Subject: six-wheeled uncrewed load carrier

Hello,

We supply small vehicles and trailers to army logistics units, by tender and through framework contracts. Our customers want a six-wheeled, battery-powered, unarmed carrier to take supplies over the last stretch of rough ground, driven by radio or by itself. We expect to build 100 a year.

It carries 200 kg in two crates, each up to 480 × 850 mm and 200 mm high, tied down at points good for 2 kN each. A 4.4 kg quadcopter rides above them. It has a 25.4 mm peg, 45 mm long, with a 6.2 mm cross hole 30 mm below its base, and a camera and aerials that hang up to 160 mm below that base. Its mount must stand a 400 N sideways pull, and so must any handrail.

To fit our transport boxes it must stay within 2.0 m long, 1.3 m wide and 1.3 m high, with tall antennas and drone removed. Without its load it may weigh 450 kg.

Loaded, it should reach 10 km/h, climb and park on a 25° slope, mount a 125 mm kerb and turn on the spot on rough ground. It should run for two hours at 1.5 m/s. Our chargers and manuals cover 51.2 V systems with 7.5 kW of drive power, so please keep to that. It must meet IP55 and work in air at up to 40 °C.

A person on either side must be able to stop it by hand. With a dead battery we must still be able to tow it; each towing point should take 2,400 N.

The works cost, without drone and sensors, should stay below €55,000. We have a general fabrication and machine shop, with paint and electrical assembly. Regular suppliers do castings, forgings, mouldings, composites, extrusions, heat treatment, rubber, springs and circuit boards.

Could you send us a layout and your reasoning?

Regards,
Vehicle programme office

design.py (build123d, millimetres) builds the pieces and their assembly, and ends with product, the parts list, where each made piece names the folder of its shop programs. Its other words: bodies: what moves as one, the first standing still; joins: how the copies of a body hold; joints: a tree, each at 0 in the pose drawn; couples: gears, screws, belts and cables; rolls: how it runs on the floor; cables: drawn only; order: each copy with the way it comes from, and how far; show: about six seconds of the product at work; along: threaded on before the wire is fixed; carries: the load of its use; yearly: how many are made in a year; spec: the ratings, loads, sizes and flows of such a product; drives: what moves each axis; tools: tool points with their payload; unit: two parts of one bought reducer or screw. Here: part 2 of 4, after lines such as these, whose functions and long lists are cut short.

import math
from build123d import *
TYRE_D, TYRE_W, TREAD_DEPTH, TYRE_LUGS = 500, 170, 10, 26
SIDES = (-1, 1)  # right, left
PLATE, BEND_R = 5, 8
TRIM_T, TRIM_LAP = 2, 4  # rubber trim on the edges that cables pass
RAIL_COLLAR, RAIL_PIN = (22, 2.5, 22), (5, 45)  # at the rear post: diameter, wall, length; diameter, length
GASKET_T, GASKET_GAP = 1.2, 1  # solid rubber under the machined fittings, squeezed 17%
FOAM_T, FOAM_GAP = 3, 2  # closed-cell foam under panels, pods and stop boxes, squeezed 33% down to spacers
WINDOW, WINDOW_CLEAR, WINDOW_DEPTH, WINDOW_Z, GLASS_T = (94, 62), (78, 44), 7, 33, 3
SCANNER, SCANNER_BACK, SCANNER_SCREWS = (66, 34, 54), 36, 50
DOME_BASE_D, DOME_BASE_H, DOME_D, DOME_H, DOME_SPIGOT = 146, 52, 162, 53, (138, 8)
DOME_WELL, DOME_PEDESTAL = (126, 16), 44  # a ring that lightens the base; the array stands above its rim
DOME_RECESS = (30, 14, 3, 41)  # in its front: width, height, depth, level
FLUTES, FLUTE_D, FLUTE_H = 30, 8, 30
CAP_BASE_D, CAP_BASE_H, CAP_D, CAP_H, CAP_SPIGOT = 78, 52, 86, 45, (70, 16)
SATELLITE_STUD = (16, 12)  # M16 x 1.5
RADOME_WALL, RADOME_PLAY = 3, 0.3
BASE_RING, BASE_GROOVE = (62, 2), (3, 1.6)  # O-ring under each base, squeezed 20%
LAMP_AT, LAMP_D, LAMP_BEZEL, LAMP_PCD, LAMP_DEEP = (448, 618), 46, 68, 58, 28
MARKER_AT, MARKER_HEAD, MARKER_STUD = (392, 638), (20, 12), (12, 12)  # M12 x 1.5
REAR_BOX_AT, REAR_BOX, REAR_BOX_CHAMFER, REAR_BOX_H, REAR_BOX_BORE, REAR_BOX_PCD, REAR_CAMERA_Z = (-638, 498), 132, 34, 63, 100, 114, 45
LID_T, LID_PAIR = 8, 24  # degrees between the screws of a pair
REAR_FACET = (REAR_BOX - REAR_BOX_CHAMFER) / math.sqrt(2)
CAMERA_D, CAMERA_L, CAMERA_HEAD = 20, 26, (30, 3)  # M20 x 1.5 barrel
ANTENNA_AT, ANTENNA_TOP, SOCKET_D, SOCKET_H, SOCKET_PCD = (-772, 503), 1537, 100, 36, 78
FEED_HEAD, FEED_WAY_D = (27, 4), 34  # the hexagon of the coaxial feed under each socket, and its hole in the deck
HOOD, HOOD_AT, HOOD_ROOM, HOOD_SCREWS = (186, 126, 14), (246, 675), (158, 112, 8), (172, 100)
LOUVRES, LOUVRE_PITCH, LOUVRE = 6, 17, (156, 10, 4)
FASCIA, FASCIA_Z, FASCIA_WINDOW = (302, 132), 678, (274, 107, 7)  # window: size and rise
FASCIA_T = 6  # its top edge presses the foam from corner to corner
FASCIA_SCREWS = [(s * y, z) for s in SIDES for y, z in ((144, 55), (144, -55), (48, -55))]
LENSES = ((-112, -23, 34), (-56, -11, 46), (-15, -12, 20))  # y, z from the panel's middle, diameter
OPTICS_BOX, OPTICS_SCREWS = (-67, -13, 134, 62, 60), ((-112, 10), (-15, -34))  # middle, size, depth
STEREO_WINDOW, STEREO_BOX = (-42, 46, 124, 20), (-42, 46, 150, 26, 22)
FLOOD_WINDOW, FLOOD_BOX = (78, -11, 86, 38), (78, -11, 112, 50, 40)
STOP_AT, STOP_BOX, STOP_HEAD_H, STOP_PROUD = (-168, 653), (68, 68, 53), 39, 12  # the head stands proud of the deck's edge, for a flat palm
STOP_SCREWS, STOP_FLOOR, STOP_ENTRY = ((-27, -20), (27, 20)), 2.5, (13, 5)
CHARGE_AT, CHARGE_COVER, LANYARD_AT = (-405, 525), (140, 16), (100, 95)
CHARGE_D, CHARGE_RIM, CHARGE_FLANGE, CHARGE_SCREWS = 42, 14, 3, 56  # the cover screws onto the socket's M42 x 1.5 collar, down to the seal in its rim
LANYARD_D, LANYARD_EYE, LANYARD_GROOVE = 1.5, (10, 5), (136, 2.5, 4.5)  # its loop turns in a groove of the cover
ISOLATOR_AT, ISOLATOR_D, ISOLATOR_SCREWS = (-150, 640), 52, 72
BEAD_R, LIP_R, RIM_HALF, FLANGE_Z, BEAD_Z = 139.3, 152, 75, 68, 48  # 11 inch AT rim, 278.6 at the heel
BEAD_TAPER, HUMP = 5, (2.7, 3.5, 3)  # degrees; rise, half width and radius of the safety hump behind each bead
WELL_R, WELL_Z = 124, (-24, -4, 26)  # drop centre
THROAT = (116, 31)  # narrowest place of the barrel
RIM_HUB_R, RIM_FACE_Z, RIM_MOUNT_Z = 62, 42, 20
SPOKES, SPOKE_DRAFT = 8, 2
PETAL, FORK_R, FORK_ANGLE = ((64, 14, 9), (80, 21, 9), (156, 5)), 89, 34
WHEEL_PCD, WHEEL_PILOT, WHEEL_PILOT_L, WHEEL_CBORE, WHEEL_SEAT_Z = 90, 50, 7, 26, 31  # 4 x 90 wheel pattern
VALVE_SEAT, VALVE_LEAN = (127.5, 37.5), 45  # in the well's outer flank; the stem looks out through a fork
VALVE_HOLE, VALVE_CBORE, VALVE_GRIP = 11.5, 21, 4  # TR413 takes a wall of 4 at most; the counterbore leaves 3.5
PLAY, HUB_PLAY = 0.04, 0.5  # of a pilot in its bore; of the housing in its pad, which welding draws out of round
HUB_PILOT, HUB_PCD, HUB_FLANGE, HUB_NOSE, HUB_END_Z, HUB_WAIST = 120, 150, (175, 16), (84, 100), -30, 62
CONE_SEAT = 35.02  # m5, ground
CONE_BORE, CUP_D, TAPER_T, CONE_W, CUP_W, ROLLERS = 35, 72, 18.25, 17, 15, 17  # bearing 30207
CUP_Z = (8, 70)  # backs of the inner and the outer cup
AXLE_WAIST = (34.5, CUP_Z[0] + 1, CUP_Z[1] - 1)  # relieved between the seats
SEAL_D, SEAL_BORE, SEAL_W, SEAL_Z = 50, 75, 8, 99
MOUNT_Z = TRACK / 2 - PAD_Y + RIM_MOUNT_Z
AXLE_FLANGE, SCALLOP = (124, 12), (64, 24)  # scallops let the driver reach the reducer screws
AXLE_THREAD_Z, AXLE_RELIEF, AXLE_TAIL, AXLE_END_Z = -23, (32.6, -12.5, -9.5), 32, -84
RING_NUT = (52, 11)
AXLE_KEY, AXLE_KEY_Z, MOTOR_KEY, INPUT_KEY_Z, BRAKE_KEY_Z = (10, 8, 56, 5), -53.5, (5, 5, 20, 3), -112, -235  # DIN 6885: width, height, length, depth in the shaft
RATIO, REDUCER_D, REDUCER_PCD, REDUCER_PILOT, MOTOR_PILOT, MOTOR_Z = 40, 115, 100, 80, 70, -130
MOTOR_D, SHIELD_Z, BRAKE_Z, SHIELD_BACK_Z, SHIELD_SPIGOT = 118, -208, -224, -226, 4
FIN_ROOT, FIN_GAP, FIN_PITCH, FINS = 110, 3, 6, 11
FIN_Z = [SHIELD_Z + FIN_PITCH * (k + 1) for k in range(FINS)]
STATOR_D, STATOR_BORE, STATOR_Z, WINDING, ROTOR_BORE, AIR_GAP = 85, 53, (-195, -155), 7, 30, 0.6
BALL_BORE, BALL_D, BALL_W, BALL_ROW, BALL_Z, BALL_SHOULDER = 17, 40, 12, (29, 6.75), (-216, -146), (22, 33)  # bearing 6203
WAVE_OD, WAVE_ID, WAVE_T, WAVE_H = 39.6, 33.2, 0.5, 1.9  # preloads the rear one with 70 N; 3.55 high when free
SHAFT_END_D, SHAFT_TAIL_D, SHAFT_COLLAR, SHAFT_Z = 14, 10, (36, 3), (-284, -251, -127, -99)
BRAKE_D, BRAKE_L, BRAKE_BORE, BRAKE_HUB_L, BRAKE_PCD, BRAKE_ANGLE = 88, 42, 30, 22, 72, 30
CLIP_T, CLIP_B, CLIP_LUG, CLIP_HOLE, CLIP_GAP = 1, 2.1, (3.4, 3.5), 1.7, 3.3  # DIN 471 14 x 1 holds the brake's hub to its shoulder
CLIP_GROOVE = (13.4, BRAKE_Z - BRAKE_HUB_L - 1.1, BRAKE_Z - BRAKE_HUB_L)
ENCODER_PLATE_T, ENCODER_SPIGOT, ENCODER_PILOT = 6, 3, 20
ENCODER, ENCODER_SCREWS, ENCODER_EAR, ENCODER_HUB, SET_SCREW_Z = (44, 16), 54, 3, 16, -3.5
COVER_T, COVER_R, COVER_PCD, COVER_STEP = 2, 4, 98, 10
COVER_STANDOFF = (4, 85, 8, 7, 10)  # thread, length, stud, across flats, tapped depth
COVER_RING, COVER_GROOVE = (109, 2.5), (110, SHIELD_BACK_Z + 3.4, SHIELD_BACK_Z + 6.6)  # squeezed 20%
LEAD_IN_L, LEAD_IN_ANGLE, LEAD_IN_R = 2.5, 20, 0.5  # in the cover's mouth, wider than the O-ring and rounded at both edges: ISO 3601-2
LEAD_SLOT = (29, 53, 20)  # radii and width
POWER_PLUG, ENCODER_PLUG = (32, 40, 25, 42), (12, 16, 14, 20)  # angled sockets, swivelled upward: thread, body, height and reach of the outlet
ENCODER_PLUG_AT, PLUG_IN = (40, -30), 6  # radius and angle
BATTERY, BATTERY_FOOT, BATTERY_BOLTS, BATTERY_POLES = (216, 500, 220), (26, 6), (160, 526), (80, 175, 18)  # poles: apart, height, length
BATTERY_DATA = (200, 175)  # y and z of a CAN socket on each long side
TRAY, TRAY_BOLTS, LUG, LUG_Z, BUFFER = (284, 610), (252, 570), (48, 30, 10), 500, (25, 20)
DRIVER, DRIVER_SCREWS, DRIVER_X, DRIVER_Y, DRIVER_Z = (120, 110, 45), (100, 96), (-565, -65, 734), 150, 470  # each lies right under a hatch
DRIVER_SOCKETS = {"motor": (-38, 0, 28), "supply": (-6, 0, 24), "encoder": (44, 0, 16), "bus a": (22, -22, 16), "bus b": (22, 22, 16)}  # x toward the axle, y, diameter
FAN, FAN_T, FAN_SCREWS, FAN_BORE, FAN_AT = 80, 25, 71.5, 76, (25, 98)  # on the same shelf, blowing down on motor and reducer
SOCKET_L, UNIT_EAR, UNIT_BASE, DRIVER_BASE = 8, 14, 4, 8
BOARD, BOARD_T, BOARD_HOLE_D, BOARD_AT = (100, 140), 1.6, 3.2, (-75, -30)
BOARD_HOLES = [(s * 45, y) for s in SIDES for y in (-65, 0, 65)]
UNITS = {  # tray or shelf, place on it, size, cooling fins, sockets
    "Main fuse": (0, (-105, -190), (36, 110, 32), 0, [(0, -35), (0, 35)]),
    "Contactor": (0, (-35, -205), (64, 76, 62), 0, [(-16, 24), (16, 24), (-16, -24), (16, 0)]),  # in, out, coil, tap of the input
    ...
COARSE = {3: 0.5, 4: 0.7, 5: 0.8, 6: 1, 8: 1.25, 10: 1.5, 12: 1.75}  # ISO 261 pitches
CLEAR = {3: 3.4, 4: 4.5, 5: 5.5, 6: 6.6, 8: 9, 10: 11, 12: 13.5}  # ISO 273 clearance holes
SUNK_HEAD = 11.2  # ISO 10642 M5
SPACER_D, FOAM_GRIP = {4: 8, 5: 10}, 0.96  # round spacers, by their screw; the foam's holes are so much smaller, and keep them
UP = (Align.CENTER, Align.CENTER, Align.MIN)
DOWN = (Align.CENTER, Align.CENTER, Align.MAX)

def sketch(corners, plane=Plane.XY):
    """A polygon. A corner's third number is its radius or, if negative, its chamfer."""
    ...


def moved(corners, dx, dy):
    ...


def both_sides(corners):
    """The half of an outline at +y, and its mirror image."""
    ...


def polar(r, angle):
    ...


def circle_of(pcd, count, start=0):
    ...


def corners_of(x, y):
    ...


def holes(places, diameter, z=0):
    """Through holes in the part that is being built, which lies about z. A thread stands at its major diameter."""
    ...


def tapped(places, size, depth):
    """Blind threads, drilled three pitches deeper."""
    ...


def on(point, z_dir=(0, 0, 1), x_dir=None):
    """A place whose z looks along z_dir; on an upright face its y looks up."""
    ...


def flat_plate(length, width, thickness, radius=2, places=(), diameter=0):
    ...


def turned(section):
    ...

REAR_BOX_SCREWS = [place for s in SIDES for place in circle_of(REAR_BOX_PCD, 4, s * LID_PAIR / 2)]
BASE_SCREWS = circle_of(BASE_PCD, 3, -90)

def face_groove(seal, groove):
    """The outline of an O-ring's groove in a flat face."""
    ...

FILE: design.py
def base_section(diameter, height, spigot):
    """The outside, and the bore for the antenna's stud and lead. The antenna stands on the top, above all metal."""
    top, (stud, length) = height + spigot[1], SATELLITE_STUD
    outside = [(diameter / 2, 0, -0.5), (diameter / 2, height, -0.5), (spigot[0] / 2, height), (spigot[0] / 2, top, -1)]
    core, thread_end = (stud - 1.5) / 2, top - length - 3
    return outside, [(stud / 2, top), (stud / 2, thread_end), (core, thread_end), (core, 0)]


DOME_BASE_SECTION = base_section(DOME_BASE_D, DOME_BASE_H, DOME_SPIGOT)
CAP_BASE_SECTION = base_section(CAP_BASE_D, CAP_BASE_H, CAP_SPIGOT)
BASE_TOPS = (DOME_BASE_H + DOME_SPIGOT[1], CAP_BASE_H + CAP_SPIGOT[1])
BASE_THREAD, CAP_THREAD = 10, 11
CAP_SCREW_Z = CAP_BASE_H + CAP_SPIGOT[1] / 2
FLUTE_PCD = DOME_BASE_D + 3


def dome_recess():
    with BuildSketch(Plane(on((-DOME_BASE_D / 2, 0, DOME_RECESS[3]), (-1, 0, 0)))) as recess:
        RectangleRounded(*DOME_RECESS[:2], 4)
    return recess.sketch


def make_dome_base():
    with BuildPart() as base:
        revolve(sketch(sum(DOME_BASE_SECTION, []), Plane.XZ), Axis.Z)
        with BuildSketch(Plane.XY.offset(DOME_WELL[1])):
            Circle(DOME_WELL[0] / 2)
            Circle(DOME_PEDESTAL / 2, mode=Mode.SUBTRACT)
        extrude(amount=DOME_BASE_H, mode=Mode.SUBTRACT)
        with PolarLocations(FLUTE_PCD / 2, FLUTES):
            Cylinder(FLUTE_D / 2, FLUTE_H, align=UP, mode=Mode.SUBTRACT)
        extrude(dome_recess(), -DOME_RECESS[2], mode=Mode.SUBTRACT)
        extrude(face_groove(BASE_RING, BASE_GROOVE), BASE_GROOVE[1], mode=Mode.SUBTRACT)
        tapped([on((x, y, 0), (0, 0, -1)) for x, y in BASE_SCREWS], 5, BASE_THREAD)
    return base.part


def make_cap_base():
    with BuildPart() as base:
        revolve(sketch(sum(CAP_BASE_SECTION, []), Plane.XZ), Axis.Z)
        extrude(face_groove(BASE_RING, BASE_GROOVE), BASE_GROOVE[1], mode=Mode.SUBTRACT)
        tapped([on((x, y, 0), (0, 0, -1)) for x, y in BASE_SCREWS], 5, BASE_THREAD)
        tapped([on((0, s * CAP_SPIGOT[0] / 2, CAP_SCREW_Z), (0, s, 0)) for s in SIDES], 4, CAP_THREAD)
    return base.part


def radome_section(diameter, height, spigot, edge):
    bore, roof = spigot[0] / 2 + RADOME_PLAY, height - RADOME_WALL
    inner = diameter / 2 - RADOME_WALL
    return [(0, height), (diameter / 2, height, edge), (diameter / 2, 0, 1), (bore, 0, -0.5), (bore, spigot[1] + 1), (inner, spigot[1] + 1 + inner - bore), (inner, roof, edge - RADOME_WALL), (0, roof)]


def make_large_radome():
    return turned(radome_section(DOME_D, DOME_H, DOME_SPIGOT, 10))


def make_small_radome():
    with BuildPart() as cap:
        revolve(sketch(radome_section(CAP_D, CAP_H, CAP_SPIGOT, 5), Plane.XZ), Axis.Z)
        holes([on((0, 0, CAP_SCREW_Z - CAP_BASE_H), (0, 1, 0))], CLEAR[4])
    return cap.part


REAR_BOX_PLAN = [(a * u, b * v, 3) for a, b, flip in ((1, 1, 1), (-1, 1, -1), (-1, -1, 1), (1, -1, -1))
                 for u, v in ((REAR_BOX / 2, REAR_BOX / 2 - REAR_BOX_CHAMFER), (REAR_BOX / 2 - REAR_BOX_CHAMFER, REAR_BOX / 2))[::flip]]


def make_rear_box():
    with BuildPart() as box:
        extrude(sketch(REAR_BOX_PLAN), REAR_BOX_H)
        holes([(0, 0)], REAR_BOX_BORE)
        holes(REAR_BOX_SCREWS, CLEAR[6])  # wide, for a stiffer drill
        with Locations(on((*polar(REAR_FACET, 45), REAR_CAMERA_Z), (1, 1, 0))):
            Cylinder(CAMERA_D / 2, CAMERA_L, align=DOWN, mode=Mode.SUBTRACT)
    return box.part


def make_box_gasket():
    with BuildPart() as gasket:
        extrude(sketch(REAR_BOX_PLAN), GASKET_T)
        holes([(0, 0)], REAR_BOX_BORE)
        holes(REAR_BOX_SCREWS, CLEAR[5])
    return gasket.part


def box_lid(whip):
    with BuildPart() as lid:
        extrude(sketch(REAR_BOX_PLAN), LID_T)
        holes(REAR_BOX_SCREWS, CLEAR[5])
        if whip:
            holes([(0, 0)], 8)
    return lid.part


def make_box_lid():
    return box_lid(False)


def make_whip_lid():
    return box_lid(True)


SOCKET_THREAD, SOCKET_SEAT, SOCKET_CBORE = 24, 22, 11  # M24 x 1.5 for the antenna's stud; height and size of the screws' seats
SOCKET_SECTION = [(SOCKET_THREAD / 2, 0), (SOCKET_D / 2, 0, -0.5), (SOCKET_D / 2, SOCKET_H, -2), (SOCKET_THREAD / 2, SOCKET_H)]


def make_antenna_socket():
    with BuildPart() as socket:
        revolve(sketch(SOCKET_SECTION, Plane.XZ), Axis.Z)
        with Locations(*[(x, y, SOCKET_H) for x, y in circle_of(SOCKET_PCD, 4)]):
            CounterBoreHole(CLEAR[6] / 2, SOCKET_CBORE / 2, SOCKET_H - SOCKET_SEAT)
    return socket.part


def make_lamp_gasket():
    with BuildPart() as gasket:
        Cylinder(LAMP_BEZEL / 2, GASKET_T, align=UP)
        holes([(0, 0)], LAMP_D + 1)
        holes(circle_of(LAMP_PCD, 2), CLEAR[3])
    return gasket.part


def make_socket_gasket():
    with BuildPart() as gasket:
        Cylinder(SOCKET_D / 2, GASKET_T, align=UP)
        holes([(0, 0)], FEED_WAY_D)
        holes(circle_of(SOCKET_PCD, 4), CLEAR[6])
    return gasket.part


HOOD_POCKET = [(x, y, 8) for x, y in moved(corners_of(HOOD_ROOM[0], 2 * HOOD_ROOM[1]), 0, -HOOD[1] / 2)]
HOOD_POCKET[2:] = HOOD_POCKET[:1:-1]


def make_fan_hood():
    """Ribbed outside and open at its lower edge; it keeps mud and jets off the hull's breather."""
    with BuildPart() as hood:
        add(flat_plate(*HOOD, 4, corners_of(*HOOD_SCREWS), CLEAR[4]))
        extrude(sketch(HOOD_POCKET), HOOD_ROOM[2], mode=Mode.SUBTRACT)
        with BuildSketch(Plane.XY.offset(HOOD[2])):
            with GridLocations(0, LOUVRE_PITCH, 1, LOUVRES):
                SlotOverall(*LOUVRE[:2])
        extrude(amount=-LOUVRE[2], mode=Mode.SUBTRACT)
    return hood.part


def make_hood_gasket():
    """Along the hood's top and sides."""
    with BuildPart() as gasket:
        add(flat_plate(*HOOD[:2], GASKET_T, 4, corners_of(*HOOD_SCREWS), CLEAR[4]))
        extrude(sketch(HOOD_POCKET), GASKET_T, mode=Mode.SUBTRACT)
    return gasket.part


def end_screws(box):
    return [(box[0] + s * (box[2] / 2 - 6), box[1]) for s in SIDES]


SENSOR_SCREWS = [*OPTICS_SCREWS, *end_screws(STEREO_BOX), *end_screws(FLOOD_BOX)]


def make_sensor_panel():
    with BuildPart() as panel:
        add(flat_plate(*FASCIA, FASCIA_T, 3, FASCIA_SCREWS, CLEAR[4]))
        holes(SENSOR_SCREWS, CLEAR[3])
        with BuildSketch():
            for y, z, diameter in LENSES:
                with Locations((y, z)):
                    Circle(diameter / 2 + 0.3)
            for y, z, width, height in (STEREO_WINDOW, FLOOD_WINDOW):
                with Locations((y, z)):
                    RectangleRounded(width + 0.6, height + 0.6, 3)
        extrude(amount=FASCIA_T, mode=Mode.SUBTRACT)
    return panel.part


def make_sensor_gasket():
    with BuildPart() as gasket:
        add(flat_plate(*FASCIA, FOAM_T, 3, FASCIA_SCREWS, FOAM_GRIP * SPACER_D[4]))
        with BuildSketch():
            with Locations((0, FASCIA_WINDOW[2])):
                RectangleRounded(*FASCIA_WINDOW[:2], 2)
        extrude(amount=FOAM_T, mode=Mode.SUBTRACT)
    return gasket.part


def make_stop_gasket():
    with BuildPart() as gasket:
        add(flat_plate(STOP_BOX[0], STOP_BOX[1] - 2, FOAM_T, 5, STOP_SCREWS, FOAM_GRIP * SPACER_D[4]))
        holes([(0, 0)], STOP_ENTRY[0])
    return gasket.part


CHARGE_ROOM, CHARGE_GAP, CHARGE_RELIEF = (120, 5.5), 0.5, (CHARGE_D + 0.5, CHARGE_RIM - 2.5, CHARGE_RIM)
CHARGE_COVER_SECTION = ([(CHARGE_COVER[0] / 2, CHARGE_GAP, -0.5), (CHARGE_COVER[0] / 2, CHARGE_COVER[1], 4), (0, CHARGE_COVER[1])],
                        [(0, CHARGE_RIM), (CHARGE_D / 2, CHARGE_RIM), (CHARGE_D / 2, CHARGE_ROOM[1]), (CHARGE_ROOM[0] / 2, CHARGE_ROOM[1]), (CHARGE_ROOM[0] / 2, CHARGE_GAP, -0.5)])


def round_groove(one, other, z0, z1):
    """Takes the ring between two diameters out of the part that is being built."""
    revolve(sketch([(one / 2, z0), (other / 2, z0), (other / 2, z1), (one / 2, z1)], Plane.XZ), Axis.Z, mode=Mode.SUBTRACT)


def make_charge_cover():
    """A screw cap with a knurled rim; four turns by hand take it off, and it hangs on its lanyard."""
    with BuildPart() as cover:
        revolve(sketch(sum(CHARGE_COVER_SECTION, []), Plane.XZ), Axis.Z)
        round_groove(0, *CHARGE_RELIEF)
        round_groove(CHARGE_COVER[0], *LANYARD_GROOVE)
    return cover.part


def unit_screws(name):
    """Two screws, across the unit's corners."""
    width, length, _ = UNITS[name][2]
    return [(s * max(width / 2 - 18, 0), s * (length + UNIT_EAR) / 2) for s in SIDES]


def tray(bay):
    with BuildPart() as plate:
        add(flat_plate(*TRAY, PLATE, 8, corners_of(*TRAY_BOLTS), CLEAR[6]))
        holes([c for name, unit in UNITS.items() if unit[0] == bay for c in moved(unit_screws(name), *unit[1])], 4)
        if bay:
            holes(moved(BOARD_HOLES, *BOARD_AT), 3)
    return plate.part


def make_power_tray():
    return tray(0)


def make_control_tray():
    return tray(1)


def make_control_board():
    return flat_plate(*BOARD, BOARD_T, 0, BOARD_HOLES, BOARD_HOLE_D)


# ================================================================ wheel
TOE_Z = BEAD_Z + HUMP[1]
TOE_R = BEAD_R - (FLANGE_Z - TOE_Z) * math.tan(math.radians(BEAD_TAPER))
BEAD_SEAT = [(TOE_R + HUMP[0], BEAD_Z, HUMP[2]), (TOE_R, TOE_Z, HUMP[2]), (BEAD_R, FLANGE_Z, 3), (LIP_R, FLANGE_Z, -1), (LIP_R, RIM_HALF, 3)]
RIM_OUTSIDE = [*[(r, -z, size) for r, z, size in BEAD_SEAT[::-1]], (TOE_R, HUMP[1] - BEAD_Z, HUMP[2]), (TOE_R, WELL_Z[0], 8), (WELL_R, WELL_Z[1], 8), (WELL_R, WELL_Z[2], 8), *BEAD_SEAT]
RIM_INSIDE = [(141, RIM_HALF, 2), (135, FLANGE_Z - 2), (133, BEAD_Z), THROAT, (118, WELL_Z[1] - 3, 12), (131.5, WELL_Z[0] - 3, 6), (133.5, -FLANGE_Z, 5), (140, -RIM_HALF, 3)]
VALVE_PLACE = Rot(0, 0, 180 / SPOKES) * Pos(VALVE_SEAT[0], 0, VALVE_SEAT[1]) * Rot(0, 90 + VALVE_LEAN, 0)  # z into the tyre
RIM_DISC = [(0, RIM_MOUNT_Z), (RIM_HUB_R, RIM_MOUNT_Z), THROAT, (136, BEAD_Z), (138, FLANGE_Z), (143, RIM_HALF - 3), (RIM_HUB_R, RIM_FACE_Z), (0, RIM_FACE_Z)]
FORK = [(FORK_R, 0, 3), *[(PETAL[-1][0], s * (PETAL[-1][0] - FORK_R) * math.tan(math.radians(FORK_ANGLE))) for s in SIDES]]
WHEEL_RECESS = WHEEL_PILOT_L + 2


def rim_blank(barrel, disc):
    """Barrel and dished disc, with the windows between eight forked spokes."""
    base = Plane.XY.offset(RIM_MOUNT_Z - 5)
    with BuildPart() as windows:
        extrude(sketch(both_sides(PETAL), base), RIM_HALF, taper=-SPOKE_DRAFT)
        extrude(sketch(FORK, base.rotated((0, 0, 180 / SPOKES))), RIM_HALF, taper=-SPOKE_DRAFT)
    with BuildPart() as rim:
        revolve(sketch(disc, Plane.XZ), Axis.Z)
        with PolarLocations(0, SPOKES):
            add(windows.part, mode=Mode.SUBTRACT)
        revolve(sketch(barrel, Plane.XZ), Axis.Z)
    return rim.part


def make_rim():
    with BuildPart() as rim:
        add(rim_blank(RIM_OUTSIDE + RIM_INSIDE, RIM_DISC))
        revolve(sketch([(0, RIM_MOUNT_Z), (WHEEL_PILOT / 2 + 1, RIM_MOUNT_Z), (WHEEL_PILOT / 2, RIM_MOUNT_Z + 1), (WHEEL_PILOT / 2, RIM_MOUNT_Z + WHEEL_RECESS), (0, RIM_MOUNT_Z + WHEEL_RECESS)], Plane.XZ), Axis.Z, mode=Mode.SUBTRACT)
        with Locations(*[(x, y, RIM_FACE_Z) for x, y in circle_of(WHEEL_PCD, 4)]):
            CounterBoreHole(CLEAR[12] / 2, WHEEL_CBORE / 2, RIM_FACE_Z - WHEEL_SEAT_Z)
        with Locations(VALVE_PLACE):
            Cylinder(VALVE_CBORE / 2, VALVE_CBORE, align=UP, mode=Mode.SUBTRACT)
            Cylinder(VALVE_HOLE / 2, VALVE_GRIP, align=DOWN, mode=Mode.SUBTRACT)
    return rim.part


def make_tyre():
    crown, half = TYRE_D / 2, TYRE_W / 2
    root, bead = crown - TREAD_DEPTH, BEAD_R - 3  # the bead as moulded; it stretches onto its seat
    outside = [(bead, FLANGE_Z, -5), (LIP_R + 1, FLANGE_Z), (LIP_R + 5, half - 9, 6), (190, half + 1, 80), (root - 12, half - 9), (root - 3, half - 24)]
    inside = [(root - 10, half - 26), (root - 17, half - 15), (190, half - 6), (LIP_R + 6, half - 18), (bead, BEAD_Z + 4)]
    tread = [(root - 3, -10), (root - 6, half - 26), (root - 15, half - 12), (root - 24, half - 9), (root - 24, half - 2), (crown - 14, half - 4), (crown - 4, half - 19), (crown, 14), (crown, -10)]
    lug = [(-5, -6), (14, -6), (16, 8), (38, 40), (42, half + 5), (10, half + 5), (8, 48), (-9, 20)]
    blocks = []
    for s in SIDES:
        with BuildPart() as block:
            revolve(sketch([(r, s * z) for r, z in tread], Plane.XZ), Axis.Z)
            extrude(sketch([(y, s * z) for y, z in lug], Plane.YZ), crown + 1, mode=Mode.INTERSECT)
        blocks += [block.part.rotate(Axis.Z, (360 * k + 90 * (s + 1)) / TYRE_LUGS, transform=True) for k in range(TYRE_LUGS)]
    with BuildPart() as tyre:
        revolve(sketch(both_sides([(root, 12), *outside[::-1], *inside[::-1], (root - 7, 12)]), Plane.XZ), Axis.Z)
        add(blocks)
    return tyre.part


def make_valve():
    neck = VALVE_HOLE / 2 + 0.1
    return turned([(0, 6.5), (9.5, 6.5, 3), (9.5, 0), (neck, 0), (neck, -VALVE_GRIP), (7, -VALVE_GRIP - 1), (4, -22), (4, -36, 1), (0, -36)])


# ================================================================ drive cartridge, made pieces
CUP_BORE = CUP_D - 0.09  # H7 on this size, so that the aluminium grips the cups when warm; the ring nut then sets 0.02 to 0.05 of end play
HUB_INNER_END = [(HUB_PILOT / 2, HUB_END_Z, -1), (HUB_PILOT / 2, 0), (HUB_FLANGE[0] / 2, 0, -1)]
HUB_OUTER_END = [(HUB_NOSE[0] / 2, HUB_NOSE[1], -1), (HUB_NOSE[0] / 2, HUB_FLANGE[1], 1.2), (HUB_FLANGE[0] / 2, HUB_FLANGE[1], -1)]
HUB_INNER_BORE = [(REDUCER_PILOT / 2, HUB_END_Z, -1), (REDUCER_PILOT / 2, CUP_Z[0] - CUP_W - 3), (CUP_BORE / 2, CUP_Z[0] - CUP_W - 3, -1), (CUP_BORE / 2, CUP_Z[0]), (HUB_WAIST / 2, CUP_Z[0], -0.5)]
HUB_OUTER_BORE = [(SEAL_BORE / 2, HUB_NOSE[1], -1), (SEAL_BORE / 2, SEAL_Z - SEAL_W), (CUP_BORE / 2, SEAL_Z - SEAL_W, -0.5), (CUP_BORE / 2, CUP_Z[1]), (HUB_WAIST / 2, CUP_Z[1], -0.5)]


def make_hub_housing():
    with BuildPart() as housing:
        revolve(sketch(HUB_INNER_END + HUB_OUTER_END[::-1] + HUB_OUTER_BORE + HUB_INNER_BORE[::-1], Plane.XZ), Axis.Z)
        holes(circle_of(HUB_PCD, 6), CLEAR[10])
        holes(circle_of(REDUCER_PCD, 4, 45), CLEAR[8])
    return housing.part


CONE_Z = (CUP_Z[0] - TAPER_T, CUP_Z[1] + TAPER_T)  # backs of the cones
AXLE_TAIL_R = (AXLE_TAIL - 0.02) / 2
AXLE_SHANK = [(AXLE_TAIL_R, AXLE_END_Z, -1), (AXLE_TAIL_R, AXLE_THREAD_Z, 0.5), (CONE_BORE / 2, AXLE_THREAD_Z, -1), (CONE_BORE / 2, AXLE_RELIEF[1]), (CONE_SEAT / 2, AXLE_RELIEF[2]), (CONE_SEAT / 2, CONE_Z[1], 1.2),
              (SEAL_D / 2, CONE_Z[1], -1.5), (SEAL_D / 2, MOUNT_Z - AXLE_FLANGE[1], 2), (AXLE_FLANGE[0] / 2, MOUNT_Z - AXLE_FLANGE[1], -0.5)]
AXLE_HEAD = [((WHEEL_PILOT - 2 * PLAY) / 2, MOUNT_Z + WHEEL_PILOT_L, -1), ((WHEEL_PILOT - 2 * PLAY) / 2, MOUNT_Z), (AXLE_FLANGE[0] / 2, MOUNT_Z, -0.5)]


def keyway(key, shaft, z):
    """The outline of a key on the floor of its seat, at +x of the shaft."""
    with BuildSketch(Plane(origin=(shaft / 2 - key[3], 0, z), x_dir=(0, 0, 1), z_dir=(1, 0, 0))) as seat:
        SlotOverall(key[2], key[0])
    return seat.sketch


def make_axle():
    with BuildPart() as axle:
        revolve(sketch([(0, AXLE_END_Z), *AXLE_SHANK, *AXLE_HEAD[::-1], (0, AXLE_HEAD[0][1])], Plane.XZ), Axis.Z)
        for root, start, end in (AXLE_RELIEF, AXLE_WAIST):  # behind the M35 x 1.5 thread, and between the cones
            with BuildSketch(Plane.XY.offset(start)):
                Circle(CONE_BORE)
                Circle(root / 2, mode=Mode.SUBTRACT)
            extrude(amount=end - start, mode=Mode.SUBTRACT)
        holes(circle_of(WHEEL_PCD, 4), 12)
        holes(circle_of(2 * SCALLOP[0], 4, 45), 2 * SCALLOP[1])
        extrude(keyway(AXLE_KEY, AXLE_TAIL, AXLE_KEY_Z), AXLE_KEY[1], mode=Mode.SUBTRACT)
    return axle.part


STATOR_SEAT_R = (STATOR_D + 0.05) / 2  # leaves the glue its gap
MOTOR_FRONT = [((MOTOR_PILOT - PLAY) / 2, MOTOR_Z + 3, -0.5), ((MOTOR_PILOT - PLAY) / 2, MOTOR_Z), (MOTOR_D / 2, MOTOR_Z, -0.5)]
MOTOR_BORE = [(STATOR_SEAT_R, SHIELD_Z, -1), (STATOR_SEAT_R, STATOR_Z[1]), (STATOR_D / 2 - 2.5, STATOR_Z[1]), (STATOR_D / 2 - 2.5, BALL_Z[1]),
              (BALL_D / 2, BALL_Z[1], -0.5), (BALL_D / 2, BALL_Z[1] + BALL_W), (BALL_SHOULDER[1] / 2, BALL_Z[1] + BALL_W), (BALL_SHOULDER[1] / 2, MOTOR_Z + 3)]
MOTOR_REAR = [(MOTOR_D / 2, SHIELD_Z, -0.5)]


def make_motor_housing():
    with BuildPart() as housing:
        revolve(sketch(MOTOR_FRONT + MOTOR_REAR + MOTOR_BORE, Plane.XZ), Axis.Z)
        for z in FIN_Z:
            round_groove(MOTOR_D, FIN_ROOT, z, z + FIN_GAP)
        holes(circle_of(REDUCER_PCD, 4, 45), CLEAR[6], MOTOR_Z)
    return housing.part


WAVE_Z = BALL_Z[0] - WAVE_H
SHIELD_FRONT = [(STATOR_D / 2, SHIELD_Z + SHIELD_SPIGOT, -0.5), (STATOR_D / 2, SHIELD_Z), (MOTOR_D / 2, SHIELD_Z, -0.5)]
STEP_R = MOTOR_D / 2 - COVER_T - 0.15

SHIELD_REAR = [(STEP_R, SHIELD_BACK_Z, -1), (STEP_R, SHIELD_BACK_Z + COVER_STEP), (MOTOR_D / 2, SHIELD_BACK_Z + COVER_STEP, -0.3)]
BRAKE_RECESS = [((BRAKE_D + PLAY) / 2, SHIELD_BACK_Z, -0.5), ((BRAKE_D + PLAY) / 2, BRAKE_Z)]
SHIELD_BORE = [(BALL_D / 2, SHIELD_Z + SHIELD_SPIGOT, -0.5), (BALL_D / 2, WAVE_Z), (BALL_SHOULDER[1] / 2, WAVE_Z), (BALL_SHOULDER[1] / 2, BRAKE_Z)]
BRAKE_SCREWS, COVER_SCREWS = (circle_of(pcd, 3, BRAKE_ANGLE) for pcd in (BRAKE_PCD, COVER_PCD))
SHIELD_THREADS = BRAKE_SCREWS + COVER_SCREWS
LEAD_WAY = [(-LEAD_SLOT[2] / 2, LEAD_SLOT[0], 5), (LEAD_SLOT[2] / 2, LEAD_SLOT[0], 5), (LEAD_SLOT[2] / 2, LEAD_SLOT[1], 5), (-LEAD_SLOT[2] / 2, LEAD_SLOT[1], 5)]


def make_end_shield():
    with BuildPart() as shield:
        revolve(sketch(SHIELD_FRONT + SHIELD_REAR[::-1] + BRAKE_RECESS + SHIELD_BORE[::-1], Plane.XZ), Axis.Z)
        extrude(sketch(LEAD_WAY, Plane.XY.offset(SHIELD_BACK_Z)), SHIELD_Z + SHIELD_SPIGOT - SHIELD_BACK_Z, mode=Mode.SUBTRACT)
        round_groove(MOTOR_D, *COVER_GROOVE)
        holes(circle_of(REDUCER_PCD, 4, 45), CLEAR[6], BRAKE_Z)
        holes(SHIELD_THREADS, 4, BRAKE_Z)
    return shield.part


SHAFT_END_R, BALL_SEAT_R, ROTOR_SEAT_R = (SHAFT_END_D - 0.02) / 2, (BALL_BORE + 0.01) / 2, (ROTOR_BORE - 0.04) / 2
SHAFT_FRONT = [(SHAFT_END_R, SHAFT_Z[3], -0.5), (SHAFT_END_R, SHAFT_Z[2]), (BALL_SEAT_R, SHAFT_Z[2], -0.5), (BALL_SEAT_R, BALL_Z[1]), (BALL_SHOULDER[0] / 2, BALL_Z[1]),
               (BALL_SHOULDER[0] / 2, STATOR_Z[1] + SHAFT_COLLAR[1]), (SHAFT_COLLAR[0] / 2, STATOR_Z[1] + SHAFT_COLLAR[1], -0.3)]
SHAFT_REAR = [(SHAFT_TAIL_D / 2, SHAFT_Z[0], -0.5), (SHAFT_TAIL_D / 2, SHAFT_Z[1]), (SHAFT_END_R, SHAFT_Z[1], -0.5), (SHAFT_END_R, BRAKE_Z), (BALL_SEAT_R, BRAKE_Z, -0.5),
              (BALL_SEAT_R, BALL_Z[0] + BALL_W), (BALL_SHOULDER[0] / 2, BALL_Z[0] + BALL_W), (BALL_SHOULDER[0] / 2, STATOR_Z[0]), (ROTOR_SEAT_R, STATOR_Z[0], -0.5),
              (ROTOR_SEAT_R, STATOR_Z[1]), (SHAFT_COLLAR[0] / 2, STATOR_Z[1], -0.3)]


def make_rotor_shaft():
    with BuildPart() as shaft:
        revolve(sketch([(0, SHAFT_Z[3]), *SHAFT_FRONT, *SHAFT_REAR[::-1], (0, SHAFT_Z[0])], Plane.XZ), Axis.Z)
        round_groove(SHAFT_END_D, *CLIP_GROOVE)
        for z in (INPUT_KEY_Z, BRAKE_KEY_Z):
            extrude(keyway(MOTOR_KEY, SHAFT_END_D, z), MOTOR_KEY[1], mode=Mode.SUBTRACT)
    return shaft.part


ENCODER_PLATE_OUTSIDE = [((BRAKE_BORE - PLAY) / 2, ENCODER_PLATE_T + ENCODER_SPIGOT, -0.5), ((BRAKE_BORE - PLAY) / 2, ENCODER_PLATE_T), (BRAKE_D / 2 - 2, ENCODER_PLATE_T, -0.5), (BRAKE_D / 2 - 2, 0, -0.5)]
ENCODER_PLATE_BORE = [(ENCODER_PILOT / 2, 0, -0.5), (ENCODER_PILOT / 2, ENCODER_PLATE_T + ENCODER_SPIGOT)]


def make_encoder_plate():
    """Its spigot centres it in the brake, and its bore centres the encoder."""
    with BuildPart() as plate:
        revolve(sketch(ENCODER_PLATE_OUTSIDE + ENCODER_PLATE_BORE, Plane.XZ), Axis.Z)
        holes(BRAKE_SCREWS, CLEAR[4])
        holes(circle_of(ENCODER_SCREWS, 2), 3)
    return plate.part


COVER_H = COVER_STANDOFF[1] + COVER_STEP - 0.4  # inside; it seats on the standoffs, not on its rim
COVER_BORE_R = MOTOR_D / 2 - COVER_T
COVER_MOUTH = [(COVER_BORE_R + LEAD_IN_L * math.tan(math.radians(LEAD_IN_ANGLE)), COVER_H, LEAD_IN_R), (COVER_BORE_R, COVER_H - LEAD_IN_L, LEAD_IN_R)]
POWER_WAY, ENCODER_WAY = (0, 0), polar(*ENCODER_PLUG_AT)


def make_motor_cover():
    r = MOTOR_D / 2
    with BuildPart() as cover:
        revolve(sketch([(0, -COVER_T), (r, -COVER_T, COVER_R + COVER_T), (r, COVER_H), *COVER_MOUTH, (COVER_BORE_R, 0, COVER_R), (0, 0)], Plane.XZ), Axis.Z)
        holes(COVER_SCREWS, CLEAR[4])
        holes([POWER_WAY], POWER_PLUG[0] + 1)
        holes([ENCODER_WAY], ENCODER_PLUG[0] + 0.5)
    return cover.part


# ================================================================ drive cartridge, bought pieces
RACE, ROLLER_LEAN, ROLLER_D = (29, 32.7), 12, 8.6  # the cup's raceway at its back and its face


def make_bearing_cup():
    return turned([(RACE[0], 0), (CUP_D / 2, 0, 1.5), (CUP_D / 2, CUP_W), (RACE[1], CUP_W)])


def make_bearing_cone():
    front = TAPER_T - CONE_W
    with BuildPart() as cone:
        revolve(sketch([(CONE_BORE / 2, front), (22.3, front), (22.3, 3.4), (21.4, 3.4), (23.5, 15), (26.5, 15), (26.5, TAPER_T), (CONE_BORE / 2, TAPER_T, 1.5)], Plane.XZ), Axis.Z)
        with Locations(*[Rot(0, 0, 360 * k / ROLLERS) * Pos(26.75, 0, 9.2) * Rot(0, ROLLER_LEAN, 0) for k in range(ROLLERS)]):
            Cone(ROLLER_D / 2 - 0.15, ROLLER_D / 2 + 0.22, 11.5)
    return cone.part


def make_shaft_seal():
    r, out = SEAL_D / 2, SEAL_BORE / 2
    return turned([(r + 1.8, 0), (out, 0, -0.5), (out, SEAL_W, -0.5), (out - 3, SEAL_W), (out - 3, 2.2), (r + 2.6, 2.2), (r + 2.8, 7.5), (r + 1.8, 7.5), (r, 5.8), (r + 1.6, 2), (r, 0.8), (r, 0.3)])


def o_ring(bore, cord):
    with BuildPart() as torus:
        Torus((bore + cord) / 2, cord / 2)
    return torus.part


def make_ring_nut():
    with BuildPart() as nut:
        revolve(sketch([(CONE_BORE / 2, 0), (RING_NUT[0] / 2, 0, -3), (RING_NUT[0] / 2, RING_NUT[1], -1), (CONE_BORE / 2, RING_NUT[1])], Plane.XZ), Axis.Z)
        with PolarLocations(RING_NUT[0] / 2, 4):
            Box(4, 5, RING_NUT[1], align=UP, mode=Mode.SUBTRACT)
    return nut.part


def parallel_key(key):
    with BuildPart() as piece:
        with BuildSketch():
            SlotOverall(key[2], key[0])
        extrude(amount=key[1])
    return piece.part


def hub_keyway(key, shaft, z0, z1):
    with Locations((shaft / 2, 0, (z0 + z1) / 2)):
        Box(2 * (key[1] - key[3] + 0.3), key[0], abs(z1 - z0), mode=Mode.SUBTRACT)


REDUCER_THREADS = [(8, HUB_END_Z, -18), (6, MOTOR_Z, 17)]  # size, face, depth


def make_reducer_case():
    r, pilot = REDUCER_D / 2, (REDUCER_PILOT - PLAY) / 2
    with BuildPart() as case:
        revolve(sketch([(22.55, HUB_END_Z + 4), (pilot, HUB_END_Z + 4, -0.5), (pilot, HUB_END_Z), (r, HUB_END_Z, -1), (r, MOTOR_Z, -1), (MOTOR_PILOT / 2, MOTOR_Z, -0.5), (MOTOR_PILOT / 2, MOTOR_Z + 4),
                        (16.05, MOTOR_Z + 4), (16.05, -110), (42, -110), (42, -61), (22.55, -61)], Plane.XZ), Axis.Z)
        for size, face, depth in REDUCER_THREADS:
            with Locations(*[(x, y, face + depth / 2) for x, y in circle_of(REDUCER_PCD, 4, 45)]):
                Cylinder(size / 2, abs(depth), mode=Mode.SUBTRACT)
    return case.part


def make_reducer_output():
    with BuildPart() as carrier:
        revolve(sketch([(AXLE_TAIL / 2, HUB_END_Z + 3, -0.5), (22.5, HUB_END_Z + 3), (22.5, -61.1), (41, -61.1), (41, -90), (0, -90), (0, AXLE_END_Z - 4), (AXLE_TAIL / 2, AXLE_END_Z - 4)], Plane.XZ), Axis.Z)
        hub_keyway(AXLE_KEY, AXLE_TAIL, HUB_END_Z + 3, AXLE_END_Z)
    return carrier.part


def make_reducer_input():
    with BuildPart() as sun:
        revolve(sketch([(SHAFT_END_D / 2, MOTOR_Z + 5, -0.5), (16, MOTOR_Z + 5), (16, -109.9), (24, -109.9), (24, -90.1), (0, -90.1), (0, SHAFT_Z[3] + 3), (SHAFT_END_D / 2, SHAFT_Z[3] + 3)], Plane.XZ), Axis.Z)
        hub_keyway(MOTOR_KEY, SHAFT_END_D, MOTOR_Z + 5, SHAFT_Z[3])
    return sun.part


def ring(bore, diameter, z0, z1):
    return turned([(bore / 2, z0), (diameter / 2, z0), (diameter / 2, z1), (bore / 2, z1)])


def washer(bore, diameter, thickness):
    return ring(bore, diameter, 0, thickness)


def make_wave_washer():
    wave = (WAVE_H - WAVE_T) / 2
    inner, outer = (Edge.make_spline([(*polar(d / 2, a), wave * (1 + math.cos(math.radians(3 * a)))) for a in range(0, 360, 10)], periodic=True) for d in (WAVE_ID, WAVE_OD))
    with BuildPart() as spring:
        extrude(Face.make_surface_from_curves(inner, outer), amount=WAVE_T, dir=(0, 0, 1))
    return spring.part


STATOR_SLOTS, SLOT_D = 12, 9
WINDING_D = (STATOR_BORE + 3, STATOR_D - 7)


def make_stator_stack():
    with BuildPart() as stack:
        add(ring(STATOR_BORE, STATOR_D, *STATOR_Z))
        holes(circle_of(sum(WINDING_D) / 2, STATOR_SLOTS), SLOT_D, STATOR_Z[0])
    return stack.part


def make_stator_windings():
    with BuildPart() as coils:
        add(ring(*WINDING_D, STATOR_Z[0] - WINDING, STATOR_Z[0]))
        add(ring(*WINDING_D, STATOR_Z[1], STATOR_Z[1] + WINDING))
        with Locations(*[(x, y, STATOR_Z[0]) for x, y in circle_of(sum(WINDING_D) / 2, STATOR_SLOTS)]):
            Cylinder(SLOT_D / 2, STATOR_Z[1] - STATOR_Z[0], align=UP)
    return coils.part


def make_magnet_rotor():
    return ring(ROTOR_BORE, STATOR_BORE - 2 * AIR_GAP, *STATOR_Z)


def make_ball_bearing_inner():
    with BuildPart() as inner:
        add(ring(BALL_BORE, 24.4, 0, BALL_W))
        with Locations((0, 0, BALL_W / 2)):
            Torus(BALL_ROW[0] / 2, (BALL_ROW[1] + PLAY) / 2, mode=Mode.SUBTRACT)
    return inner.part


def make_ball_bearing_outer():
    """With its seals, and its row of balls as one ring."""
    with BuildPart() as outer:
        add(turned([(12.25, 0.3), (16, 0.3), (16, 0), (BALL_D / 2, 0, -0.3), (BALL_D / 2, BALL_W, -0.3), (16, BALL_W), (16, BALL_W - 0.3), (12.25, BALL_W - 0.3)]))
        with Locations((0, 0, BALL_W / 2)):
            Torus(BALL_ROW[0] / 2, BALL_ROW[1] / 2)
    return outer.part


def make_brake_body():
    """Friction flange, three sleeves, armature plate and coil."""
    with BuildPart() as brake:
        add(ring(BRAKE_BORE, BRAKE_D, BRAKE_Z - 5, BRAKE_Z))
        add(ring(BRAKE_BORE, BRAKE_D, BRAKE_Z - BRAKE_L, BRAKE_Z - 12))
        with Locations(*[(x, y, BRAKE_Z - 12) for x, y in BRAKE_SCREWS]):
            Cylinder(4, 7, align=UP)
        ends = brake.edges().group_by(Axis.Z)
        chamfer(ends[0] + ends[-1], 0.5)
        holes(BRAKE_SCREWS, CLEAR[4], BRAKE_Z)
    return brake.part


def make_brake_disc():
    with BuildPart() as disc:
        add(ring(SHAFT_END_D, 26, BRAKE_Z - BRAKE_HUB_L, BRAKE_Z))
        chamfer(disc.edges().group_by(Axis.Z)[-1], 0.3)
        add(ring(20, 61, BRAKE_Z - 11.9, BRAKE_Z - 5.1))
        hub_keyway(MOTOR_KEY, SHAFT_END_D, BRAKE_Z - BRAKE_HUB_L, BRAKE_Z)
    return disc.part


def make_brake_circlip():
    inner, (wide, high) = CLIP_GROOVE[0] / 2, CLIP_LUG
    across = (CLIP_GAP + wide) / 2
    with BuildPart() as clip:
        with BuildSketch() as flat:
            with Locations((0, 0.2 * CLIP_B)):
                Circle(inner + 0.8 * CLIP_B)
            with Locations(*[(s * across, -0.6 * inner) for s in SIDES]):
                Rectangle(wide, inner + high, align=(Align.CENTER, Align.MAX))
            Circle(inner + high, mode=Mode.INTERSECT)
            Circle(inner, mode=Mode.SUBTRACT)
            Rectangle(CLIP_GAP, inner + 2 * high, align=(Align.CENTER, Align.MAX), mode=Mode.SUBTRACT)
            fillet(flat.vertices(), 0.15 * CLIP_B)
            with Locations(*[(s * across, -math.sqrt((inner + high - CLIP_HOLE) ** 2 - across ** 2)) for s in SIDES]):
                Circle(CLIP_HOLE / 2, mode=Mode.SUBTRACT)
        extrude(amount=CLIP_T)
    return clip.part


def make_encoder_case():
    """It clears its disc and hub by at least 0.5 all round."""
    room = ENCODER_HUB / 2 + 0.5
    with BuildPart() as case:
        with BuildSketch():
            SlotCenterToCenter(ENCODER_SCREWS, 9)
        extrude(amount=-ENCODER_EAR)
        Cylinder(ENCODER[0] / 2, ENCODER[1], align=DOWN)
        Cylinder((ENCODER_PILOT - PLAY) / 2, ENCODER_SPIGOT, align=UP)
        revolve(sketch([(0, ENCODER_SPIGOT), (room, ENCODER_SPIGOT), (room, -5.5), (18, -5.5), (18, -8.5), (room, -8.5), (room, -14), (0, -14)], Plane.XZ), Axis.Z, mode=Mode.SUBTRACT)
        holes(circle_of(ENCODER_SCREWS, 2), CLEAR[3])
        with Locations(on((0, 0, SET_SCREW_Z), (0, 1, 0))):
            Cylinder(CLEAR[3] / 2, ENCODER[0], align=UP, mode=Mode.SUBTRACT)
    return case.part


def make_encoder_disc():
    bore, hub = (SHAFT_TAIL_D + PLAY) / 2, ENCODER_HUB / 2
    with BuildPart() as disc:
        revolve(sketch([(bore, -1), (hub, -1), (hub, -6), (17, -6), (17, -8), (hub, -8), (hub, -12), (bore, -12)], Plane.XZ), Axis.Z)
        with Locations(on((0, 0, SET_SCREW_Z), (0, 1, 0))):
            Cylinder(3 / 2, ENCODER_HUB, align=UP, mode=Mode.SUBTRACT)
    return disc.part


def angled_socket(thread, body, height, reach):
    """Its outlet looks along y."""
    with BuildPart() as elbow:
        add(flat_plate(body, body, height + body / 2, body / 5))
        Cylinder(thread / 2, COVER_T + PLUG_IN, align=DOWN)
        with Locations(on((0, 0, height), (0, 1, 0))):
            Cylinder(body / 2 - 2, reach, align=UP)
    return elbow.part


def thin_nut(thread, flats, height):
    with BuildPart() as nut:
        with BuildSketch():
            RegularPolygon(flats / 2, 6, major_radius=False)
            Circle(thread / 2, mode=Mode.SUBTRACT)
        extrude(amount=height)
    return nut.part


# ================================================================ other bought pieces
SCREW_HEADS = {"ISO4762": {3: (5.5, 3, 2.5), 4: (7, 4, 3), 5: (8.5, 5, 4), 6: (10, 6, 5), 8: (13, 8, 6), 10: (16, 10, 8), 12: (18, 12, 10)},  # diameter, height, key
               "ISO7380": {3: (5.7, 1.65, 2), 4: (7.6, 2.2, 2.5), 5: (9.5, 2.75, 3), 6: (10.5, 3.3, 4)}, "ISO10642": {5: (SUNK_HEAD, 0, 3)}, "ISO4026": {3: (3, 0, 1.5)}}


def make_screw(standard, size, length):
    head, high, key = SCREW_HEADS[standard][size]
    top = {"ISO4762": [(size / 2, 0), (head / 2, 0), (head / 2, high, -size / 12)],
           "ISO7380": [(size / 2, 0), (head / 2, 0), (head / 2, 0.15 * high), (0.42 * head, 0.5 * high), (0.22 * head, high)],
           "ISO10642": [(size / 2, (size - head) / 2), (head / 2, 0)], "ISO4026": [(size / 2, 0)]}[standard]
    with BuildPart() as screw:
        revolve(sketch([(0, -length), (size / 2, -length, -min(0.12 * size, 0.6)), *top, (0, high)], Plane.XZ), Axis.Z)
        with BuildSketch(Plane.XY.offset(high)):
            RegularPolygon(key / 2, 6, major_radius=False)
        extrude(amount=-0.55 * high if high else -0.4 * size, mode=Mode.SUBTRACT)
    return screw.part


def make_battery():
    (width, length, height), (apart, pole_z, pole_l) = BATTERY, BATTERY_POLES
    with BuildPart() as battery:
        add(flat_plate(width, length + 2 * BATTERY_FOOT[0], BATTERY_FOOT[1], 6, corners_of(*BATTERY_BOLTS), CLEAR[8]))
        add(flat_plate(width, length, height, 8))
        with Locations(*[on((s * apart / 2, -length / 2, pole_z), (0, -1, 0)) for s in SIDES]):
            Cylinder(12, pole_l, align=UP)
        with Locations(*[on((s * width / 2, *BATTERY_DATA), (s, 0, 0)) for s in SIDES]):
            Cylinder(8, SOCKET_L, align=UP)
        with Locations(*[(0, s * length / 3, height) for s in SIDES]):  # lifting handles
            Box(130, 16, 34, align=UP)
            Box(110, 16, 26, align=UP, mode=Mode.SUBTRACT)
    return battery.part


def make_servo_driver():
    with BuildPart() as driver:
        add(flat_plate(*DRIVER[:2], DRIVER_BASE, 4, corners_of(*DRIVER_SCREWS), CLEAR[5]))
        add(flat_plate(DRIVER[0] - 6, DRIVER_SCREWS[1] - 18, DRIVER[2], 6))
        for x, y, diameter in DRIVER_SOCKETS.values():
            with Locations((x, y, DRIVER[2])):
                Cylinder(diameter / 2, SOCKET_L, align=UP)
    return driver.part


def make_unit(name):
    """A boxed unit with two ears and its keyed sockets on top."""
    _, _, (width, length, height), fins, sockets = UNITS[name]
    with BuildPart() as unit:
        add(flat_plate(width, length + 2 * UNIT_EAR, UNIT_BASE, 3, unit_screws(name), CLEAR[4]))
        add(flat_plate(width, length, height, 4))
        if fins:
            with Locations((0, 0, height)), GridLocations(width / (fins + 1), 0, fins, 1):
                Box(width / (fins + 1) - 4, length - 56, 20, mode=Mode.SUBTRACT)
        with Locations(*[(x, y, height) for x, y in sockets]):
            Cylinder(8, SOCKET_L, align=UP)
    return unit.part


def make_tray_buffer():
    with BuildPart() as buffer:
        Cylinder(BUFFER[0] / 2, BUFFER[1], align=UP)
        Cylinder(3, 18, align=DOWN)
        with Locations((0, 0, BUFFER[1])):
            Cylinder(3, 8, align=DOWN, mode=Mode.SUBTRACT)
    return buffer.part


def hexagon_standoff(size, length, stud, flats, depth):
    pitch = COARSE[size]
    with BuildPart() as standoff:
        Cylinder(0.59 * flats, length, align=UP)
        chamfer(standoff.edges().filter_by(GeomType.CIRCLE), 0.08 * flats)  # turned ends, which cut the hexagon's corners
        with BuildSketch():
            RegularPolygon(flats / 2, 6, major_radius=False, rotation=30)
        extrude(amount=length, mode=Mode.INTERSECT)
        with Locations((0, 0, length)):
            Cylinder(size / 2, depth, align=DOWN, mode=Mode.SUBTRACT)
        Cylinder(size / 2 - 0.65 * pitch, 1.5 * pitch, align=DOWN)  # undercut
        with Locations((0, 0, -1.5 * pitch)):
            Cylinder(size / 2, stud - 1.5 * pitch, align=DOWN)
        chamfer(standoff.edges().group_by(Axis.Z)[0], 0.6 * pitch)
    return standoff.part


def make_fan():
    with BuildPart() as fan:
        add(flat_plate(FAN, FAN, FAN_T, 4, corners_of(FAN_SCREWS, FAN_SCREWS), CLEAR[4]))
        holes([(0, 0)], FAN_BORE)
        Cylinder(17, FAN_T, align=UP)
        with PolarLocations(FAN_BORE / 4 + 0.5, 4, 45):
            Box(FAN_BORE / 2, 3, 3, align=UP)
        with Locations(*[Rot(0, 0, 360 * k / 7) * Pos(25, 0, 14) * Rot(40, 0, 0) for k in range(7)]):
            Box(21, 16, 1.2)
    return fan.part


def make_breather():
    """Its membrane and air ways are not drawn."""
    with BuildPart() as vent:
        add(thin_nut(8, 16, 3))
        revolve(sketch([(0, -10), (6, -10, -0.6), (6, 0), (7.5, 0), (7.5, 6.5, 1.5), (0, 6.5)], Plane.XZ), Axis.Z)
    return vent.part


def edge_trim(width, height, radius, plate):
    """A rubber channel round the edge of an opening, about the middle of its plate."""
    with BuildPart() as trim:
        for grow, half, mode in ((TRIM_LAP, plate / 2 + TRIM_T, Mode.ADD), (TRIM_LAP, plate / 2, Mode.SUBTRACT), (0, plate / 2, Mode.ADD), (-TRIM_T, plate, Mode.SUBTRACT)):
            with BuildSketch():
                RectangleRounded(width + 2 * grow, height + 2 * grow, radius + grow) if height > 2 * radius else Circle(radius + grow)
            extrude(amount=half, both=True, mode=mode)
    return trim.part


def make_drain_plug():
    with BuildPart() as plug:
        revolve(sketch([(0, -10), (6, -10, -0.9), (6, 0, -0.9), (0, 0)], Plane.XZ), Axis.Z)  # the thread's taper of 1:16 is left out
        with BuildSketch():
            RegularPolygon(3, 6, major_radius=False)
        extrude(amount=-5, mode=Mode.SUBTRACT)
    return plug.part


def make_isolator():
    with BuildPart() as switch:
        add(flat_plate(ISOLATOR_SCREWS + 16, ISOLATOR_D + 8, 5, 12, circle_of(ISOLATOR_SCREWS, 2), CLEAR[5]))
        Cylinder(ISOLATOR_D / 2, 45, align=DOWN)
        with Locations(*[(s * 13, 0, -45) for s in SIDES]):
            Cylinder(8, SOCKET_L, align=DOWN)
        Cylinder(18, 12, align=UP)
        Box(10, 48, 26, align=UP)
    return switch.part


def make_reset_button():
    return turned([(0, -40), (11, -40), (11, 0), (14.5, 0), (14.5, 6, -1), (10, 6), (10, 8, 1), (0, 8)])


def make_release_switch():
    """Drawn with its key out."""
    with BuildPart() as switch:
        add(make_reset_button())
        with Locations((0, 0, 8)):
            Box(2, 9, 12, align=DOWN, mode=Mode.SUBTRACT)
    return switch.part


def make_release_inlet():
    """Drawn with its cap on."""
    return turned([(0, -24), (11, -24), (11, 0), (14.5, 0), (14.5, 3), (13, 3), (13, 16, 2), (0, 16)])


def make_charge_socket():
    r = CHARGE_D / 2
    with BuildPart() as socket:
        add(flat_plate(CHARGE_SCREWS + 12, CHARGE_D + 8, CHARGE_FLANGE, 8, circle_of(CHARGE_SCREWS, 2), CLEAR[4]))
        revolve(sketch([(0, -22), (r, -22), (r, CHARGE_RIM, -0.8), (0, CHARGE_RIM)], Plane.XZ), Axis.Z)
        round_groove(0, CHARGE_D - 6, -10, CHARGE_RIM)
    return socket.part


def make_lanyard():
    """Loop, ferrule, slack wire and eye, about the charge socket."""
    root, z0, z1 = LANYARD_GROOVE
    loop, level = (root + LANYARD_D + 0.2) / 2, Plane.XY.offset((z0 + z1) / 2)
    with BuildPart() as lanyard:
        with BuildLine() as slack:
            TangentArc(level.origin + (loop + 3, 0), level.origin + LANYARD_AT, tangent=(1, 1, 0))
        with BuildSketch(Plane(on(slack.line @ 0, (1, 1, 0)))):
            Circle(LANYARD_D / 2)
        sweep(path=slack.line)
        with Locations(level):
            Torus(loop, LANYARD_D / 2)
            with Locations((loop + 3, 0)):
                Box(7, 5, z1 - z0 - 0.2)
        with Locations(LANYARD_AT):
            Cylinder(LANYARD_EYE[0] / 2, LANYARD_EYE[1], align=UP)
        holes([LANYARD_AT], CLEAR[4])
    return lanyard.part


def make_tow_eye():
    with BuildPart() as eye:
        revolve(sketch([(0, -20.5), (6, -20.5, -0.6), (6, 0), (15, 0), (15, 6), (9, 11), (0, 11)], Plane.XZ), Axis.Z)
        with Locations(Location((0, 0, 26), (0, 90, 0))):
            Torus(21, 5.5)
    return eye.part


def make_corner_bumper():
    return turned([(0, -16), (4, -16, -0.6), (4, 0), (11, 0), (11, 6), (17, 20), (17, 25, 2), (0, 25)])


def make_peg_nut():
    with BuildPart() as nut:
        add(thin_nut(6, 10, 5.2))
        revolve(sketch([(3, 5.2), (4.7, 5.2), (4, 7), (3, 7)], Plane.XZ), Axis.Z)
    return nut.part


def make_gland():
    with BuildPart() as gland:
        add(thin_nut(8, 15, 3.5))
        revolve(sketch([(3, -8), (6, -8), (6, 5.5), (8.4, 5.5), (8.4, 16), (6, 22), (3, 22)], Plane.XZ), Axis.Z)
    return gland.part


def make_stop_box():
    """Drawn solid, with its lid on and its rear knock-out open."""
    with BuildPart() as box:
        add(flat_plate(*STOP_BOX, 5))
        fillet(box.edges().group_by(Axis.Z)[-1], 2)
        with Locations(*[(x, y, STOP_BOX[2]) for x, y in STOP_SCREWS]):
            CounterBoreHole(CLEAR[4] / 2, 4, STOP_BOX[2] - STOP_FLOOR)
        Cylinder(STOP_ENTRY[0] / 2, STOP_ENTRY[1], align=UP, mode=Mode.SUBTRACT)
    return box.part


def make_stop_head():
    return turned([(0, 0), (14.75, 0), (14.75, 11, 1.2), (9, 11), (9, 20), (20, 20, 1.5), (20, STOP_HEAD_H, 9.5), (0, STOP_HEAD_H)])


def make_lamp():
    with BuildPart() as lamp:
        revolve(sketch([(0, -LAMP_DEEP), (LAMP_D / 2, -LAMP_DEEP, -3), (LAMP_D / 2, 0), (LAMP_BEZEL / 2, 0), (LAMP_BEZEL / 2, 3, -0.8), (LAMP_D / 2 + 1, 3), (LAMP_D / 2 + 1, 1), (0, 1)], Plane.XZ), Axis.Z)
        holes(circle_of(LAMP_PCD, 2), CLEAR[3])
    return lamp.part


def make_lamp_lens():
    with BuildPart() as lens:
        Cylinder(LAMP_D / 2 + 1, 3, align=UP)
        with PolarLocations(12, 4, 45):
            Cylinder(7.5, 5, align=UP)
    return lens.part


def make_marker_lamp():
    (head, high), (stud, length) = MARKER_HEAD, MARKER_STUD
    return turned([(0, -length), (stud / 2, -length, -0.6), (stud / 2, 0), (head / 2, 0), (head / 2, high, 3), (5, high), (5, high - 1), (0, high - 1)])


def make_rail_pin():
    diameter, length = RAIL_PIN
    with BuildPart() as pin:
        revolve(sketch([(diameter / 2 - 1, 0), (diameter / 2, 0, -0.5), (diameter / 2, -length, -0.5), (diameter / 2 - 1, -length)], Plane.XZ), Axis.Z)
        with Locations((diameter / 2, 0)):
            Box(diameter, 0.5, length, align=DOWN, mode=Mode.SUBTRACT)
    return pin.part


def make_barrel_camera():
    head, high = CAMERA_HEAD
    return turned([(0, -CAMERA_L), (CAMERA_D / 2, -CAMERA_L, -0.6), (CAMERA_D / 2, 0), (head / 2, 0), (head / 2, high, -1), (8, high), (7, 1), (0, 2)])


def make_window_glass():
    return flat_plate(WINDOW[0] - 1, WINDOW[1] - 1, GLASS_T, 5)


def make_laser_scanner():
    with BuildPart() as scanner:
        add(flat_plate(*SCANNER, 4))
        with Locations(*[(x, y, SCANNER[2]) for x, y in circle_of(SCANNER_SCREWS, 2)]):
            CounterBoreHole(CLEAR[4] / 2, 4, SCANNER[2] - 43)
    return scanner.part


def sensor_case(box, screws):
    y, z, width, height, depth = box
    with BuildPart() as case:
        with BuildSketch():
            with Locations((y, z)):
                RectangleRounded(width, height, 4)
        extrude(amount=-depth)
        with Locations(*screws):
            Cylinder(1.5, 8, align=DOWN, mode=Mode.SUBTRACT)
    return case.part


def make_camera_block():
    with BuildPart() as block:
        add(sensor_case(OPTICS_BOX, OPTICS_SCREWS))
        for y, z, diameter in LENSES:
            with Locations((y, z)):
                Cylinder(diameter / 2, 2, align=UP)
                with Locations((0, 0, 2)):
                    Cone(diameter / 2 - 5, diameter / 2 - 2.5, 4, align=DOWN, mode=Mode.SUBTRACT)
    return block.part


def windowed_case(box, window):
    with BuildPart() as case:
        add(sensor_case(box, end_screws(box)))
        with Locations(window[:2]):
            add(flat_plate(*window[2:], 1, 3))
    return case.part


def make_stereo_camera():
    return windowed_case(STEREO_BOX, STEREO_WINDOW)


def make_infrared_flood():
    return windowed_case(FLOOD_BOX, FLOOD_WINDOW)


def stud_antenna(diameter, height):
    stud, length = SATELLITE_STUD
    return turned([(0, -length), (stud / 2, -length, -0.6), (stud / 2, 0), (diameter / 2, 0), (diameter / 2, height, 8), (0, height)])


ANTENNA_STUD = 26
FEED_L = SOCKET_H - ANTENNA_STUD - 1
